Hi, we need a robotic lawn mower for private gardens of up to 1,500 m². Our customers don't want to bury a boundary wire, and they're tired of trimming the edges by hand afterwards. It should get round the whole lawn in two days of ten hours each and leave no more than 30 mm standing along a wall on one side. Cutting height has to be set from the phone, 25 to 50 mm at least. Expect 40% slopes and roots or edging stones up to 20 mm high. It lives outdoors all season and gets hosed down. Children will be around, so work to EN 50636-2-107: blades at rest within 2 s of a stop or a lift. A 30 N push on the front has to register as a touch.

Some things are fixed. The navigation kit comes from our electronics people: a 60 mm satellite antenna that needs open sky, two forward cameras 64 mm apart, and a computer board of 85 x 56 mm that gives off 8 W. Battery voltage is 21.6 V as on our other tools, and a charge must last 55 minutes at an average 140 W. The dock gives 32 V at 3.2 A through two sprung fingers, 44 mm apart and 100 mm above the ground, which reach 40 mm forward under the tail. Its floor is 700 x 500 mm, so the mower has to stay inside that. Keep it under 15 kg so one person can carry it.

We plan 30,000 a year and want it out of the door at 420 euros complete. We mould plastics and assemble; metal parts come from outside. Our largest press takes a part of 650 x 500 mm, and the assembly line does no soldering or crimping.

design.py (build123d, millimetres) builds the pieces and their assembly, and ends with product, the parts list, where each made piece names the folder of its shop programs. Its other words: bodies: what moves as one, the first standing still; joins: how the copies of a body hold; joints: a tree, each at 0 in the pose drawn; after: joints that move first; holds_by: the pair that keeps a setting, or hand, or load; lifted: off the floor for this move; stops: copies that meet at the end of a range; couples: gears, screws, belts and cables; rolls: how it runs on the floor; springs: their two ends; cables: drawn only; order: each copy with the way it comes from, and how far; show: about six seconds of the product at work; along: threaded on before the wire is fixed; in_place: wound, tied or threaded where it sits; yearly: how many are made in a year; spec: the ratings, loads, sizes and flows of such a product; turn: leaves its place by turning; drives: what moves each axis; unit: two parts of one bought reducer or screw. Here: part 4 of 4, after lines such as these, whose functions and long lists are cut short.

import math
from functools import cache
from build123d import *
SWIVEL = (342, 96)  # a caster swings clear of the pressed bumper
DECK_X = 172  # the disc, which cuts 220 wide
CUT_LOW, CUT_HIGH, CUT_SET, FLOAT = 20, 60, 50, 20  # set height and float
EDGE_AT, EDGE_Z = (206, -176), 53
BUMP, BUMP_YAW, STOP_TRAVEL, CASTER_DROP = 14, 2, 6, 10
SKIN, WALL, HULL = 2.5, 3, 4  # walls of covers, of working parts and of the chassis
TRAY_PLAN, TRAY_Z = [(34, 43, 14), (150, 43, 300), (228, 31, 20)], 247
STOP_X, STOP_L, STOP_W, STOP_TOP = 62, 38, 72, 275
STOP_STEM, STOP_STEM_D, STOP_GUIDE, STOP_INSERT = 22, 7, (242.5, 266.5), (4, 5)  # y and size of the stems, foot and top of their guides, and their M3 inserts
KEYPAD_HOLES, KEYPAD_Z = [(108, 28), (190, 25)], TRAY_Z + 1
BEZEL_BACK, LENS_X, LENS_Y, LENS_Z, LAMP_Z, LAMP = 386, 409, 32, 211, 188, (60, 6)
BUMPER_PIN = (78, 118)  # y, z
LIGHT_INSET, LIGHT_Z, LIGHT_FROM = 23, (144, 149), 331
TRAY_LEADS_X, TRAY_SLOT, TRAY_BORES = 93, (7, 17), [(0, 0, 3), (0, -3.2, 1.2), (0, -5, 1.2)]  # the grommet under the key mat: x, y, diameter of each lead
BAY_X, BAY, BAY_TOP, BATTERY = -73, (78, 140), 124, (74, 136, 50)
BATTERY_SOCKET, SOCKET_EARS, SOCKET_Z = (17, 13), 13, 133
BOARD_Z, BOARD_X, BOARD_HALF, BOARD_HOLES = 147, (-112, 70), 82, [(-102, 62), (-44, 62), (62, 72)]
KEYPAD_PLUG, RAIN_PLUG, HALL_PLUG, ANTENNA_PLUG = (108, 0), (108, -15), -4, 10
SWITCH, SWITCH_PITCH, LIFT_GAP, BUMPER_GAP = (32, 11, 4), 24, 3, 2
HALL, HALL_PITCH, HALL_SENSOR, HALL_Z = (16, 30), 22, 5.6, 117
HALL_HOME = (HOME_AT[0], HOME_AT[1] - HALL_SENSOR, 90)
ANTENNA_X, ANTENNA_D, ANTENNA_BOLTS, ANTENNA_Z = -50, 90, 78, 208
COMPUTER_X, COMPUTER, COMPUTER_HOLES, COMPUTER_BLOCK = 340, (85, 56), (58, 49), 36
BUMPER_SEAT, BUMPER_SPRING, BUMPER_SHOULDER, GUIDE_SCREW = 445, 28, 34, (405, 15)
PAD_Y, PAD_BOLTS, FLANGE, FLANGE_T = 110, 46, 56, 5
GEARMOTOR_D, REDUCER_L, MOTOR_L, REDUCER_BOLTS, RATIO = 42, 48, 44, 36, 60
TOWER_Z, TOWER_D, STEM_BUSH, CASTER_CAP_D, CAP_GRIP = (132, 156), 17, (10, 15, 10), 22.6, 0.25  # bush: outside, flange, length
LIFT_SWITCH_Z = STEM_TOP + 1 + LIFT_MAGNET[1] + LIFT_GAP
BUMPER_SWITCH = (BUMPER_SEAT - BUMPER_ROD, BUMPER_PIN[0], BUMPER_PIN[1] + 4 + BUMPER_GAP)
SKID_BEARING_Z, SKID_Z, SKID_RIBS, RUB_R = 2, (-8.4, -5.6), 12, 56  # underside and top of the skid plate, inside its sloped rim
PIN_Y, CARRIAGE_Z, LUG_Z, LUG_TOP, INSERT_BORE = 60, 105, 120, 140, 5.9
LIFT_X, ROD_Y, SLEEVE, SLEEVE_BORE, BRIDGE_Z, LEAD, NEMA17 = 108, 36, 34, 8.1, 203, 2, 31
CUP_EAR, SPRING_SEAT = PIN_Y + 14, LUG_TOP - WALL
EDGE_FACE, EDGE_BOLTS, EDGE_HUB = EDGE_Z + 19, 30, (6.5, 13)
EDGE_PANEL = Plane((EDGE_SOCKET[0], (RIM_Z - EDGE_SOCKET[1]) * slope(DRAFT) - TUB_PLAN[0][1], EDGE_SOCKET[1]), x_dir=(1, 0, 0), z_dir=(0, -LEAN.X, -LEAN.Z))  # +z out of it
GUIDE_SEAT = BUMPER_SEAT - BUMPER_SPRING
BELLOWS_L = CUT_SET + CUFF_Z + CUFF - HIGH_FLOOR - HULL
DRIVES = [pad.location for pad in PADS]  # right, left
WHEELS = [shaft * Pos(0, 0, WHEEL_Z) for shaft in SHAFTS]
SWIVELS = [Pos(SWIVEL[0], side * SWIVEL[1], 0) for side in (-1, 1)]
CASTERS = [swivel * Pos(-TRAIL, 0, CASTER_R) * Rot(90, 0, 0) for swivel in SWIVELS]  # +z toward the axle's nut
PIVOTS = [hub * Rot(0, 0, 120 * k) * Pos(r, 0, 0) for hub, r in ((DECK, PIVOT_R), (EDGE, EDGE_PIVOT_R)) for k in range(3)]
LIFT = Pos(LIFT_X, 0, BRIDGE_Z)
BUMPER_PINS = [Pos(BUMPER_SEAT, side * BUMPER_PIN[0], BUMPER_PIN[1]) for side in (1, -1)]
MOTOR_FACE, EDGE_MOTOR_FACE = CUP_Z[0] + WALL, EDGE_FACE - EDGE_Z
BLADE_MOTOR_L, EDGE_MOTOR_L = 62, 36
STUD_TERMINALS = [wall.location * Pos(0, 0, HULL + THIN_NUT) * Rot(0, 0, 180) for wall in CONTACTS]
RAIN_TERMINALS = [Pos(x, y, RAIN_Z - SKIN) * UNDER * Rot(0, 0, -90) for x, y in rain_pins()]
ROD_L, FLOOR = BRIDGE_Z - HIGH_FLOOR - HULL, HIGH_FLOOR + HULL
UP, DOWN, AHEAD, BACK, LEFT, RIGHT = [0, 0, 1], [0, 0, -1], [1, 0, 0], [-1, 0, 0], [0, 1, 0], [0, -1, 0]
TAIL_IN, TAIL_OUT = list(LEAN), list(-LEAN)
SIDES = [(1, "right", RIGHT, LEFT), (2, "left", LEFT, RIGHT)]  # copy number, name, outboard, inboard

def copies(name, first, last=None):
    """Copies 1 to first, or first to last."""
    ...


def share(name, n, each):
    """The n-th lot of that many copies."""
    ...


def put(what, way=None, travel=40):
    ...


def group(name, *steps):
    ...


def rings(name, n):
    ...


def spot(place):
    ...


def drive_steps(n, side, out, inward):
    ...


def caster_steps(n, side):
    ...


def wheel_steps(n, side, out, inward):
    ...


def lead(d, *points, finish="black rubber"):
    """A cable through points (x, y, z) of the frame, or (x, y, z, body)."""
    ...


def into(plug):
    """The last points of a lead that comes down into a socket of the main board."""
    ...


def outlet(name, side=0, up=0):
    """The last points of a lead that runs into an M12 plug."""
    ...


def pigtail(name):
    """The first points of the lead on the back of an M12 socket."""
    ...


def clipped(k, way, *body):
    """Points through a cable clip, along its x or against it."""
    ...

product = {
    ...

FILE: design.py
    "bodies": {
        "frame": ["Tub-1"],
        **{f"{side} wheel": [*(f"{name}-{n}" for name in ("Wheel shaft", "Reducer output", "Wheel hub", "Rim", "Tyre", "Wheel cross", "Wheel washer", "Wheel nut", "Hub cap")),
                             *share("Cross screw", n, 4), *share("Reflector", n, 2), *share("Drive bearing inner", n, 2)] for n, side, *_ in SIDES},
        **{f"{side} rotor": [f"Drive rotor-{n}"] for n, side, *_ in SIDES},
        **{f"{side} swivel": [*(f"{name}-{n}" for name in ("Caster stem", "Bearing spacer", "Caster nut", "Stem washer", "Lift magnet", "Stem screw")),
                              *share("Caster bearing inner", n, 2), *share("Stem collar", n, 2)] for n, side, *_ in SIDES},
        **{f"{side} caster": [*share("Caster half", n, 2), *share("Caster bearing outer", n, 2), f"Caster cap-{n}"] for n, side, *_ in SIDES},
        "lead screw": ["Lead screw-1"],
        "carriage": ["Carriage-1", "Lead nut-1", "Home magnet-1", "Magnet washer-1", "Magnet screw-1", *copies("Nut screw", 2), *copies("Pin insert", 2), *copies("Float pin", 2), *copies("Float spring", 2)],
        "deck": ["Motor cup-1", *copies("Float bushing", 2), "Motor O ring-1", "Cup tie-1", "Cable clip-3", "Cup screw-1", "Blade motor-1", "Shield-1", *copies("Shield screw", 4)],
        "disc": ["Blade rotor-1", "Disc hub-1", "Disc-1", "Skid bearing inner-1", "Shaft washer-1", "Shaft screw-1", *copies("Hub screw", 3), *share("Blade insert", 1, 3), *share("Blade screw", 1, 3)],
        "skid plate": ["Skid plate-1", "Skid bearing outer-1"],
        "edge disc": ["Edge rotor-1", "Edge disc-1", "Shaft washer-2", "Shaft screw-2", *share("Blade insert", 2, 3), *share("Blade screw", 2, 3)],
        **{f"blade {k}": [f"Blade-{k}"] for k in range(1, 7)},
        "bumper": ["Bumper-1", *copies("Bumper magnet", 2), *copies("Bumper insert", 2), *copies("Bumper rod", 2), *copies("Rod clip", 2)],
        "stop button": ["Stop button-1", "Stop yoke-1", *copies("Stop magnet", 2), *copies("Stop insert", 2), *copies("Stop screw", 2)],
    },
    "joins": [
        ["Vent-1", "Lid-1", "press"], ["Floor tie-1", "Bellows-1", "clamp"], ["Light strip-1", "Light guide-1", "glue"], ["Computer pad-1", "Heat spreader-1", "glue"],
        *([name, "Tub-1", "press"] for name in copies("Stem bush", 4)),
        ["Bracket grommet-1", "Camera bracket-1", "press"], ["Tray grommet-1", "Top cover-1", "press"],
        *([name, "Camera bezel-1", "glue"] for name in ["Lamp-1", *copies("Camera window", 2)]),
        ["Left fin-1", "Left cheek-1", "glue"], ["Right fin-1", "Right cheek-1", "glue"], ["Edge rail-1", "Edge housing-1", "glue"],
        ["Display-1", "Keypad board-1", "solder"], ["Antenna-1", "Antenna board-1", "solder"],
        ["Display glass-1", "Control panel-1", "glue"],
        *(join for n in (1, 2) for join in ([f"Rod clip-{n}", f"Bumper rod-{n}", "snap"], [f"Bumper magnet-{n}", f"Bumper rod-{n}", "glue"],
                                            [f"Stop magnet-{n}", "Stop yoke-1", "glue"], [f"Stop insert-{n}", "Stop button-1", "press"], [f"Charging stud-{n}", f"Charging plate-{n}", "press"])),
        *(join for k in range(1, 5) for join in ([f"Motor bridge-{k}", "Main board-1", "solder"], [f"Gap pad-{k}", f"Motor bridge-{k}", "glue"])),
        *([name, "Battery-1", "glue"] for name in copies("Battery pad", 2)),
        *([name, "Bumper-1", "press"] for name in copies("Bumper insert", 2)),
        *([name, "Carriage-1", "press"] for name in copies("Pin insert", 2)),
        *([name, "Motor cup-1", "press"] for name in copies("Float bushing", 2)),
        *([name, disc, "press"] for n, disc in ((1, "Disc-1"), (2, "Edge disc-1")) for name in share("Blade insert", n, 3)),
        ["Skid plate-1", "Skid bearing outer-1", "stake"],
        *(join for n in (1, 2) for join in (
            [f"Tyre-{n}", f"Rim-{n}", "press"], [f"Hub cap-{n}", f"Wheel cross-{n}", "press"], [f"Shaft seal-{n}", f"Drive housing-{n}", "press"],
            *([name, f"Wheel cross-{n}", "glue"] for name in share("Reflector", n, 2)),
            *([name, f"Wheel shaft-{n}", "press"] for name in share("Drive bearing inner", n, 2)),
            *([name, f"Caster stem-{n}", "press"] for name in share("Stem collar", n, 2)),
            [*share("Caster half", n, 2), "weld"], [f"Caster cap-{n}", f"Caster half-{2 * n}", "press"],
            *([ring, half, "press"] for ring, half in zip(share("Caster bearing outer", n, 2), share("Caster half", n, 2))))),
    ],
    "joints": [
        *(joint for n, side, *_ in SIDES for joint in (
            {"name": f"{side} wheel", "type": "hinge", "on": "frame", "moves": f"{side} wheel", "at": spot(WHEELS[n - 1]), "axis": LEFT},
            {"name": f"{side} rotor", "type": "hinge", "on": "frame", "moves": f"{side} rotor", "at": spot(DRIVES[n - 1] * Pos(0, 0, -REDUCER_L)), "axis": LEFT},
            {"name": f"{side} swivel", "type": "turn-slide", "on": "frame", "moves": f"{side} swivel", "at": spot(SWIVELS[n - 1] * Pos(0, 0, TOWER_Z[0])), "axis": DOWN,
             "range": {"slide": [0, CASTER_DROP]}, "lifted": True, "holds_by": "load"},  # it drops when the nose is lifted
            {"name": f"{side} caster", "type": "hinge", "on": f"{side} swivel", "moves": f"{side} caster", "at": spot(CASTERS[n - 1]), "axis": LEFT})),
        {"name": "cutting height", "type": "slide", "on": "frame", "moves": "carriage", "at": [LIFT_X, 0, CUT_SET + CARRIAGE_Z], "axis": UP, "range": [CUT_LOW - CUT_SET, CUT_HIGH - CUT_SET]},
        {"name": "lead screw", "type": "hinge", "on": "frame", "moves": "lead screw", "at": spot(LIFT), "axis": UP},
        {"name": "deck float", "type": "slide", "on": "carriage", "moves": "deck", "at": [DECK_X, 0, CUT_SET + LUG_Z], "axis": UP, "range": [0, FLOAT]},
        {"name": "disc", "type": "hinge", "on": "deck", "moves": "disc", "at": [DECK_X, 0, CUT_SET + MOTOR_FACE], "axis": UP},
        {"name": "skid plate", "type": "hinge", "on": "disc", "moves": "skid plate", "at": [DECK_X, 0, CUT_SET + SKID_BEARING_Z], "axis": UP},
        {"name": "edge disc", "type": "hinge", "on": "frame", "moves": "edge disc", "at": [*EDGE_AT, EDGE_FACE], "axis": UP},
        *({"name": f"blade {k}", "type": "hinge", "on": "disc" if k < 4 else "edge disc", "moves": f"blade {k}", "at": spot(pivot), "axis": UP} for k, pivot in enumerate(PIVOTS, 1)),
        {"name": "bumper", "type": "turn-slide", "on": "frame", "moves": "bumper", "at": [GUIDE_SEAT, 0, BUMPER_PIN[1]], "axis": BACK, "about": UP,
         "range": {"slide": [0, BUMP], "turn": [-BUMP_YAW, BUMP_YAW]}, "after": {"bumper.slide": 3}},
        {"name": "stop button", "type": "slide", "on": "frame", "moves": "stop button", "at": [STOP_X, 0, TRAY_Z], "axis": DOWN, "range": [0, STOP_TRAVEL]},
    ],
    "stops": [
        {"joint": "cutting height", "at": CUT_LOW - CUT_SET, "between": ["Carriage-1", "Tub-1"]},
        {"joint": "cutting height", "at": CUT_HIGH - CUT_SET, "between": ["Carriage-1", "Bridge-1"]},
        {"joint": "deck float", "at": 0, "between": ["Float bushing-1", "Carriage-1"]},
        {"joint": "deck float", "at": FLOAT, "between": ["Float bushing-1", "Float pin-1"]},
        {"joint": "bumper.slide", "at": 0, "between": ["Rod clip-1", "Bumper guide-1"]},
        {"joint": "bumper.slide", "at": BUMP, "between": ["Bumper-1", "Bumper guide-1"]},
        {"joint": "stop button", "at": 0, "between": ["Stop yoke-1", "Top cover-1"]},
        {"joint": "stop button", "at": STOP_TRAVEL, "between": ["Stop button-1", "Top cover-1"]},
        *(stop for n, side, *_ in SIDES for stop in ({"joint": f"{side} swivel.slide", "at": 0, "between": [f"Stem collar-{2 * n - 1}", f"Stem bush-{2 * n - 1}"]},
                                                     {"joint": f"{side} swivel.slide", "at": CASTER_DROP, "between": [f"Stem washer-{n}", f"Stem bush-{2 * n}"]})),
    ],
    "couples": [
        *({"follows": f"{side} rotor", "drive": f"{side} wheel", "ratio": RATIO, "between": [f"Drive rotor-{n}", f"Reducer output-{n}"], "unit": True} for n, side, *_ in SIDES),
        {"follows": "lead screw", "drive": "cutting height", "ratio": -360 / LEAD, "between": ["Lead screw-1", "Lead nut-1"], "unit": True},
    ],
    "springs": [
        *({"copy": f"Float spring-{n}", "from": ["carriage", [DECK_X, y, CUT_SET + CARRIAGE_Z + WALL]], "to": ["deck", [DECK_X, y, CUT_SET + SPRING_SEAT]]} for n, y in ((1, PIN_Y), (2, -PIN_Y))),
        *({"copy": f"Bumper spring-{n}", "from": ["bumper", spot(pin)], "to": ["frame", spot(pin * Pos(-BUMPER_SPRING, 0, 0))]} for n, pin in enumerate(BUMPER_PINS, 1)),
        *({"copy": f"Stop spring-{n}", "from": ["frame", [STOP_X, y, TRAY_Z]], "to": ["stop button", [STOP_X, y, STOP_TOP - 2.2]]} for n, y in ((1, STOP_STEM), (2, -STOP_STEM))),
        {"copy": "Bellows-1", "from": ["frame", [DECK_X, 0, FLOOR]], "to": ["deck", [DECK_X, 0, FLOOR + BELLOWS_L]]},
    ],
    "drives": [
        *({"joint": f"{side} wheel", "by": [f"Drive motor-{n}", f"Drive rotor-{n}"], "rated": 4.4, "peak": 8, "speed": 288} for n, side, *_ in SIDES),
        {"joint": "cutting height", "by": ["Lift motor-1", "Lead screw-1"], "rated": 50, "peak": 100, "speed": 4},
        {"joint": "disc", "by": ["Blade motor-1", "Blade rotor-1"], "rated": 0.26, "peak": 0.33, "speed": 16200},
        {"joint": "edge disc", "by": ["Edge motor-1", "Edge rotor-1"], "rated": 0.09, "peak": 0.18, "speed": 24000},
    ],
    "rolls": {"along": AHEAD, "wheels": [["right wheel", "Tyre-1"], ["left wheel", "Tyre-2"], ["right caster", "Caster half-1"], ["left caster", "Caster half-3"]]},
    # Rails:
    #   VBAT  21.6 V, 15 A fuse: from the battery, on two 1.3 mm2 wires each way. It feeds only the stop relay's contact and the power switch.
    #   VON   VBAT through the power switch, which the power key shuts and the controller holds or lets go; off, the pack gives 0.2 mA.
    #   DOCK  32 V 3.2 A, 5 A fuse: from the two plates. It runs the charger (3.2 A, then 25.2 V), which starts by itself, and the 5 V converter,
    #     so a pack that has cut off is woken.
    #   VMOT  21.6 V, 11 A with every motor at its rating: VBAT through the 16 A stop relay. Its coil needs the controller and two latches; each is
    #     cleared by one stop switch or by both casters dropping, and stays so until the user starts again. A diode across the contact lets what the
    #     motors give back, braked or pushed, into the pack while the relay is open.
    #   +12V  0.1 A, from VON: the bridges' gates.   +5V  3 A, from VON or DOCK: vision computer, lamp, light strip, relay and the motors' Hall sensors.
    #   +3V3  0.3 A: controller, latches, tilt sensor, keypad, Hall board and Hall switches.
    # Loads and inputs, all on the main board unless said:
    #   drive motors (1.7 A, 3.3 peak), edge motor (2.3 A, 4.6 peak), blade motor (4.6 A, 5.8 peak): a DRV8332 bridge each, 8 A, which also brakes
    #     by shorting the windings; one lead each, with three phase cores (0.5 mm2, the blade motor's 0.75) and five thin ones for the Hall sensors.
    #   lift motor (1 A): TMC2226 driver, four-core lead.   home Hall board: four-core lead.
    #   lift and bumper switches, left and right: one loom and plug; one dropped caster stops the blades through the controller. Tilt: ADXL343.
    #   keypad, display, stop switches and rain electrodes: one ten-core lead and plug.   light strip (0.4 A): a transistor, lead and plug.
    #   vision computer: power and serial lead; it takes the two cameras and the lamp on one plug, and the antenna's coax.
    "cables": [
        *(lead(d, (BAY_X + u, -6, SOCKET_Z + 3), (BAY_X + u, -20, 136), (u - 76, -76, 138), (u - 76, -88, 149), (u - 76, -88, 165), (u - 76, -85.7, 170.7), (u - 76, -80, 173), (u - 76, -74.3, 170.7), (u - 76, -72, 165), (u - 76, -72, BOARD_Z + 2), finish=colour)
          for u, d, colour in ((-6, 2.6, "red rubber"), (-3, 2.6, "red rubber"), (0, 2.6, "black rubber"), (3, 2.6, "black rubber"), (6, 2, "white plastic"))),
        *(lead(2, spot(at * Pos(14, 0, 2)), spot(at * Pos(20, 0, 2)), (-115 + 2 * s, at.position.Y + 8, 170 + 3 * s), (-100, 52 - 2 * s, 176 + 2 * s), (-82 + 2 * s, 68, 174), (2 * s - 76, 72, 162), (2 * s - 76, 72, BOARD_Z + 2), finish=colour)
          for at, s, colour in zip(STUD_TERMINALS, (-1, 1), ("red rubber", "black rubber"))),
        *(lead(5, (10, s * (PAD_Y - REDUCER_L - MOTOR_L), 116), (14.5, s * 7.5, 116), (25, s * 3, 116), (35.5, s * 7.5, 117), (40, s * 20, 119), (40, s * 58, 130), (34, s * 80, 137), (23, s * 88, 149), (20, s * 88, 163),
               (16, s * 85.5, 174), (7, s * 79.5, 178.5), (-2, s * 73.5, 174), *into(f"{side} drive")) for s, side in ((-1, "right"), (1, "left"))),
        lead(6, (158.5, 17.8, CUT_SET + MOTOR_FACE + BLADE_MOTOR_L, "deck"), (158.5, 17.8, CUT_SET + 116, "deck"), (156.7, 23.4, CUT_SET + 130.5, "deck"), *clipped(2, 1, "deck"),
             (145, 62, 188), (137, 80, 180), (120, 83, 171), (103, 77, 178), *clipped(0, 1), (41, 72, 182), (27, 71, 176), *into("blade motor")),
        lead(5, (*EDGE_AT, EDGE_FACE + EDGE_MOTOR_L), (206, -174, 118), (203, -163, 128), (190, -153, 131), (177, -162, 133), (180, -178, 137), (200, -183, 139), (226, -176, 137), (239, -157, 133), (241, -138, 131), (236.5, -125, 131), *outlet("edge")),
        lead(5, *pigtail("edge"), (208, -72, 137), (207, -68, 151), (202, -74, 167), (186, -84, 178), (130, -82, 181), *clipped(1, -1), (41, -72, 182), (27, -71, 176), *into("edge motor")),
        lead(3, (LIFT_X - 21, 0, 214), (79, 3, 211), (66, 34, 188), *into("lift")),
        lead(4, (COMPUTER_X - 41, -6, 119), (280, -12, 121), (232, -56, 120), (190, -80, 120), (140, -82, 122), (100, -68, 140), (84, -58, 168), (70, -49, 176), *into("computer")),
        *(lead(2, (BEZEL_BACK + 6, s * 23, 206), (394, s * 14, 203), (390, s * 2, 200.5), (380, s * 1.5, 200.5), (371, s * 1.5, 191), *outlet("camera", s * 1.5, 0.5)) for s in (1, -1)),
        lead(1.5, (LENS_X - SKIN - 4, 0, LAMP_Z), (397, 0, 190), (390, 0, 198), (380, 0, 198), (372, 0, 189), *outlet("camera", 0, -1.8)),
        lead(4, *pigtail("camera"), (350, 0, 139.5), (362, 0, 137), (373.5, 0, 134), (COMPUTER_X + 37, 0, 126), (COMPUTER_X + 37, 0, FLOOR + 11)),
        *(lead(2.5, (SWIVEL[0] - SWITCH[1] / 2, s * SWIVEL[1], LIFT_SWITCH_Z + 2), (331, s * 90, 176), (328, s * 77, 176), (318, s * 61, 177), (296, s * 48, 180), (287, s * 14 - 22, 183), *outlet("switches", -1.4 * s, -1.4)) for s in (1, -1)),
        *(lead(2.5, (BUMPER_SWITCH[0] - SWITCH[1] / 2, s * BUMPER_PIN[0], BUMPER_SWITCH[2] + 2), (279, s * 83, 127), (278, s * 98, 132), (290, s * 111, 141), (296, s * 113, 154), (295, s * 102, 170), (290, s * 66, 183),
               (284, s * 16 - 22, 187), *outlet("switches", -1.4 * s, 1.4)) for s in (1, -1)),
        lead(3, *pigtail("switches"), (311, -18, 139), (296, -4, 132), (262, 38, 137), (218, 80, 138), (140, 81, 138), (104, 67, 144), (84, 48, 166), (69, 25, 174), *into("switches")),
        lead(2.5, (HALL_HOME[0], HALL_HOME[1] + HALL_PLUG, HALL_Z + 3.6), (135, -68, 120.6), (127, -74, 120.6), (114, -70, 121.5), (88, -52, 132), (80, -32, 168), (68, -24, 174), *into("home")),
        lead(2.5, (ANTENNA_X + ANTENNA_PLUG, 0, ANTENNA_Z), (-36, -2, 198), (10, -24, 192), (60, -58, 196), (110, -82, 200), (200, -84, 192), (248, -50, 168), (280, -8, 150), (299, 7, 139), (COMPUTER_X - 37, 8, FLOOR + 11)),
        lead(3, (*KEYPAD_PLUG, KEYPAD_Z + 1.6), (105, 0, 257), (97, 0, 257), (TRAY_LEADS_X, 0, 250), (TRAY_LEADS_X, 0, 241.5), (96, 0, 236), (104, 0, 234), (126, 0, 234), (138, -16, 234), (137, -52, 235), (116, -88, 238),
             (66, -100, 241), (32, -84, 249), *outlet("keypad")),
        lead(4, *pigtail("keypad"), (20, -48, 205), (4, -46, 200), (-80, -33, 184), (-100, -29, 176), *into("keypad")),
        *(lead(1.2, spot(at * Pos(8, 0, 1.2)), (at.position.X, -60, 255), (100 - 2 * y, -52, 243), (124 - y, -32, 237 - y / 2), (123 - y, y - 4, 236 - y / 2), (104, y, 237.5), (95, y, 238), (TRAY_LEADS_X, y, 241.5), (TRAY_LEADS_X, y, 250),
               (96, y - 2, 256), (104, y - 9, 258), (RAIN_PLUG[0], RAIN_PLUG[1] + 4 + y, KEYPAD_Z + 1.6)) for (_, y, _), at in zip(TRAY_BORES[1:], RAIN_TERMINALS)),
        lead(2, (LIGHT_FROM + 7, 174.4, 145.8), (329, 175.5, 145.8), (316, 166, 145), (309, 132, 143), (305, 118, 149), (305, 112, 162), (308, 92, 176), (315, 56, 185), *outlet("light")),
        lead(2.5, *pigtail("light"), (311, 24, 140), (296, 30, 135), (262, 48, 131), (220, 84, 131), (130, 80, 131), (96, 66, 134), (77, 61, 152), (66, 58, 182), (40, 52, 192), (-20, 50, 190), (-92, 32, 176), *into("light")),
    ],
    "order": [
        put("Tub-1"), put(copies("Stud seal", 2), TAIL_OUT),
        *(step for n in (1, 2) for step in (group(f"contact {n}", put(f"Charging plate-{n}"), put(f"Charging stud-{n}", TAIL_OUT)), put(f"@contact {n}", TAIL_OUT))),
        put(copies("Plate nut", 2), TAIL_IN, 30), put(copies("Stud terminal", 2), TAIL_IN, 30), put(copies("Stud nut", 2), TAIL_IN, 30),
        put("Battery socket-1", UP), put(copies("Socket screw", 2), UP), put("Edge socket-1", list(-EDGE_PANEL.z_dir)), put("Socket nut-5", list(EDGE_PANEL.z_dir)),
        *(put(copies(name, count), DOWN, 80) for name, count in (("Bumper switch", 2), ("Tail guide", 2), ("Tail screw", 4))), *(step for n, side, *_ in SIDES for step in caster_steps(n, side)),
        *(step for side in SIDES for step in drive_steps(*side)),
        put("Bellows-1", UP, 60), {"put": ["Floor tie-1"], "in_place": "tied"}, put("Hall board-1", UP, 60), put(copies("Hall screw", 2), UP, 60),
        group("lift", put("Bridge-1"), put(["Lift motor-1", "Lead screw-1", "Lead nut-1"], UP, 100), put(copies("Lift motor screw", 4), DOWN), put(copies("Guide rod", 2), DOWN), put(copies("Rod screw", 2), UP),
              put("Carriage-1", DOWN, 100), put(copies("Nut screw", 2), DOWN, 60), put("Home magnet-1", UP), put("Magnet washer-1", UP), put("Magnet screw-1", UP), put(copies("Pin insert", 2), UP)),
        put("@lift", UP, 140), put(copies("Rod foot screw", 2), DOWN), put(copies("Float spring", 2), UP, 90), group("cup", put("Motor cup-1"), put(copies("Float bushing", 2), UP, 30)), put("@cup", UP, 180),
        {"put": ["Cup tie-1"], "in_place": "tied"}, put(copies("Float pin", 2), UP, 80), put("Motor O ring-1", UP, 130), put(["Blade motor-1", "Blade rotor-1"], UP, 200),
        put("Shield-1", DOWN), put(copies("Shield screw", 4), DOWN),
        group("spreader", put("Heat spreader-1"), put("Computer pad-1", UP)), put("Spreader seal-1", DOWN), put("Vision computer-1", UP, 60), put("@spreader", DOWN), put(copies("Computer screw", 4), UP, 60),
        group("controller", put("Main board-1"), put(copies("Motor bridge", 4), UP), put(copies("Gap pad", 4), UP), put(copies("Sink washer", 4), UP), put("Heat sink-1", UP), put(copies("Sink screw", 4), DOWN)),
        put("@controller", UP, 100), put(copies("Board screw", 6), UP), put(copies("Cable clip", 3), UP), put([*copies("Clip screw", 2), "Cup screw-1"], UP),
        group("antenna", put("Antenna board-1"), put("Antenna-1", UP)),
        group("lid", put("Lid-1"), put("Vent-1", UP), put(copies("Lid socket", 4), DOWN), put(copies("Socket nut", 4), UP), put("@antenna", DOWN, 80), put(copies("Antenna screw", 3), DOWN, 70)),
        put("Rim seal-1", UP, 100), put("@lid", UP, 100), put(copies("Lid screw", 17), UP, 100),
        put(copies("Lift switch", 2), UP), put(copies("Switch screw", 4), UP),
        group("light bar", put("Light guide-1"), put("Light strip-1", DOWN)), put("@light bar", DOWN, 110), put(copies("Light screw", 4), DOWN), put(copies("Lid plug", 3, 4), UP),
        put("Rear body-1", UP, 150), put(copies("Body screw", 4), DOWN, 110), put("Shell-1", UP, 150), put(copies("Body screw", 5, 10), DOWN, 70),
        group("stereo pair", put("Camera bracket-1"), put("Bracket grommet-1", BACK), put(copies("Camera", 2), AHEAD), put(copies("Camera screw", 4), BACK)),
        group("camera", put("Camera bezel-1"), put(copies("Camera window", 2), AHEAD), put("Lamp-1", BACK), put("@stereo pair", BACK), put(copies("Bezel screw", 3), BACK)),
        put("@camera", UP, 80), put(copies("Bracket screw", 2), UP, 80), put("Lid plug-2", UP),
        *(step for name, way in (("Left", LEFT), ("Right", RIGHT)) for step in (group(f"{name} visor", put(f"{name} cheek-1"), put(f"{name} fin-1", way)), put(f"@{name} visor", way, 120))),
        put(copies("Cheek screw", 4), UP, 60),
        group("button", put("Stop button-1"), put(copies("Stop insert", 2), DOWN)), group("yoke", put("Stop yoke-1"), put(copies("Stop magnet", 2), UP)), group("keypad", put("Keypad board-1"), put("Display-1", UP), put("Key mat-1", UP)),
        group("roof", put("Top cover-1"), put("Tray grommet-1", UP), put("@keypad", UP), put("Control panel-1", UP), put("Display glass-1", UP), put(copies("Keypad seal", 4), DOWN), put(copies("Keypad screw", 4), DOWN), put(copies("Stop spring", 2), UP), put("@button", UP, 50),
              put("@yoke", DOWN), put(copies("Stop screw", 2), DOWN), put(copies("Rain electrode", 2), UP), put(copies("Electrode terminal", 2), DOWN), put(copies("Electrode nut", 2), DOWN)),
        put("Lid plug-1", UP), put("@roof", UP, 90), put(copies("Body screw", 11, 14), DOWN, 240),
        group("bumper", put("Bumper-1"), put(copies("Bumper insert", 2), BACK), put(copies("Bumper rod", 2), BACK), put(copies("Bumper magnet", 2), BACK), put(copies("Bumper spring", 2), BACK, 160),
              put(copies("Bumper guide", 2), BACK, 160), put(copies("Rod clip", 2), DOWN, 20)),
        put("@bumper", AHEAD, 190), put(copies("Guide screw", 4), DOWN, 80),
        group("cutting disc", put("Disc-1"), put(share("Blade insert", 1, 3), DOWN), put("Disc hub-1", UP), put(copies("Hub screw", 3), DOWN), put(share("Blade", 1, 3), DOWN), put(share("Blade screw", 1, 3), DOWN)),
        group("skid", put("Skid plate-1"), put(rings("Skid bearing", 1), UP)),
        put("@cutting disc", DOWN), put("@skid", DOWN), put("Shaft washer-1", DOWN), put("Shaft screw-1", DOWN),
        group("battery", put("Battery-1"), put(copies("Battery pad", 2), UP)),
        group("hatch", put("Hatch-1"), put("Hatch gasket-1", UP)), put("@battery", DOWN, 70), put("@hatch", DOWN), put(copies("Hatch screw", 4), DOWN),
        *(step for side in SIDES for step in wheel_steps(*side)),
        group("edge cutter", put("Edge disc-1"), put(share("Blade insert", 2, 3), DOWN), put(share("Blade", 2, 3), DOWN), put(share("Blade screw", 2, 3), DOWN)),
        group("edge module", put("Edge housing-1"), put("Edge rail-1", RIGHT), put(["Edge motor-1", "Edge rotor-1"], UP, 80), put(copies("Edge motor screw", 4), DOWN)),
        put("Edge plug-1", list(EDGE_PANEL.z_dir), 20), put("Sill-1", DOWN, 120), put("@edge module", DOWN, 120), put(copies("Side screw", 8), DOWN, 120),
        put("@edge cutter", DOWN), put("Shaft washer-2", DOWN), put("Shaft screw-2", DOWN), put("Edge guard-1", DOWN, 60), put(copies("Guard screw", 4), DOWN, 70),
    ],
    "show": [
        {"move": {"cutting height": -25, "disc": -360, "edge disc": -360}, "seconds": 1},
        {"move": {"roll": 450, "disc": -2160, "edge disc": -2520}, "seconds": 1.6, "steady": True},
        {"move": {"roll": 560, "deck float": 18, "disc": -2700, "edge disc": -3240}, "seconds": 0.5, "steady": True},
        {"move": {"roll": 660, "deck float": 0, "bumper.slide": BUMP, "disc": -3240, "edge disc": -3960}, "seconds": 0.5, "steady": True},
        {"move": {"roll": 400, "bumper.slide": 0, "right swivel.turn": 180, "left swivel.turn": 180, "disc": -4320, "edge disc": -5040}, "seconds": 1.2},
        {"move": {"stop button": STOP_TRAVEL, "disc": -4500, "edge disc": -5220}, "seconds": 0.4},
        {"move": {"stop button": 0, "cutting height": 10}, "seconds": 1},
    ],
    "spec": {"size": [625, None, 270], "grams": 13600, "volts": 21.6, "watts": 140, "run_hours": 1.23},
}
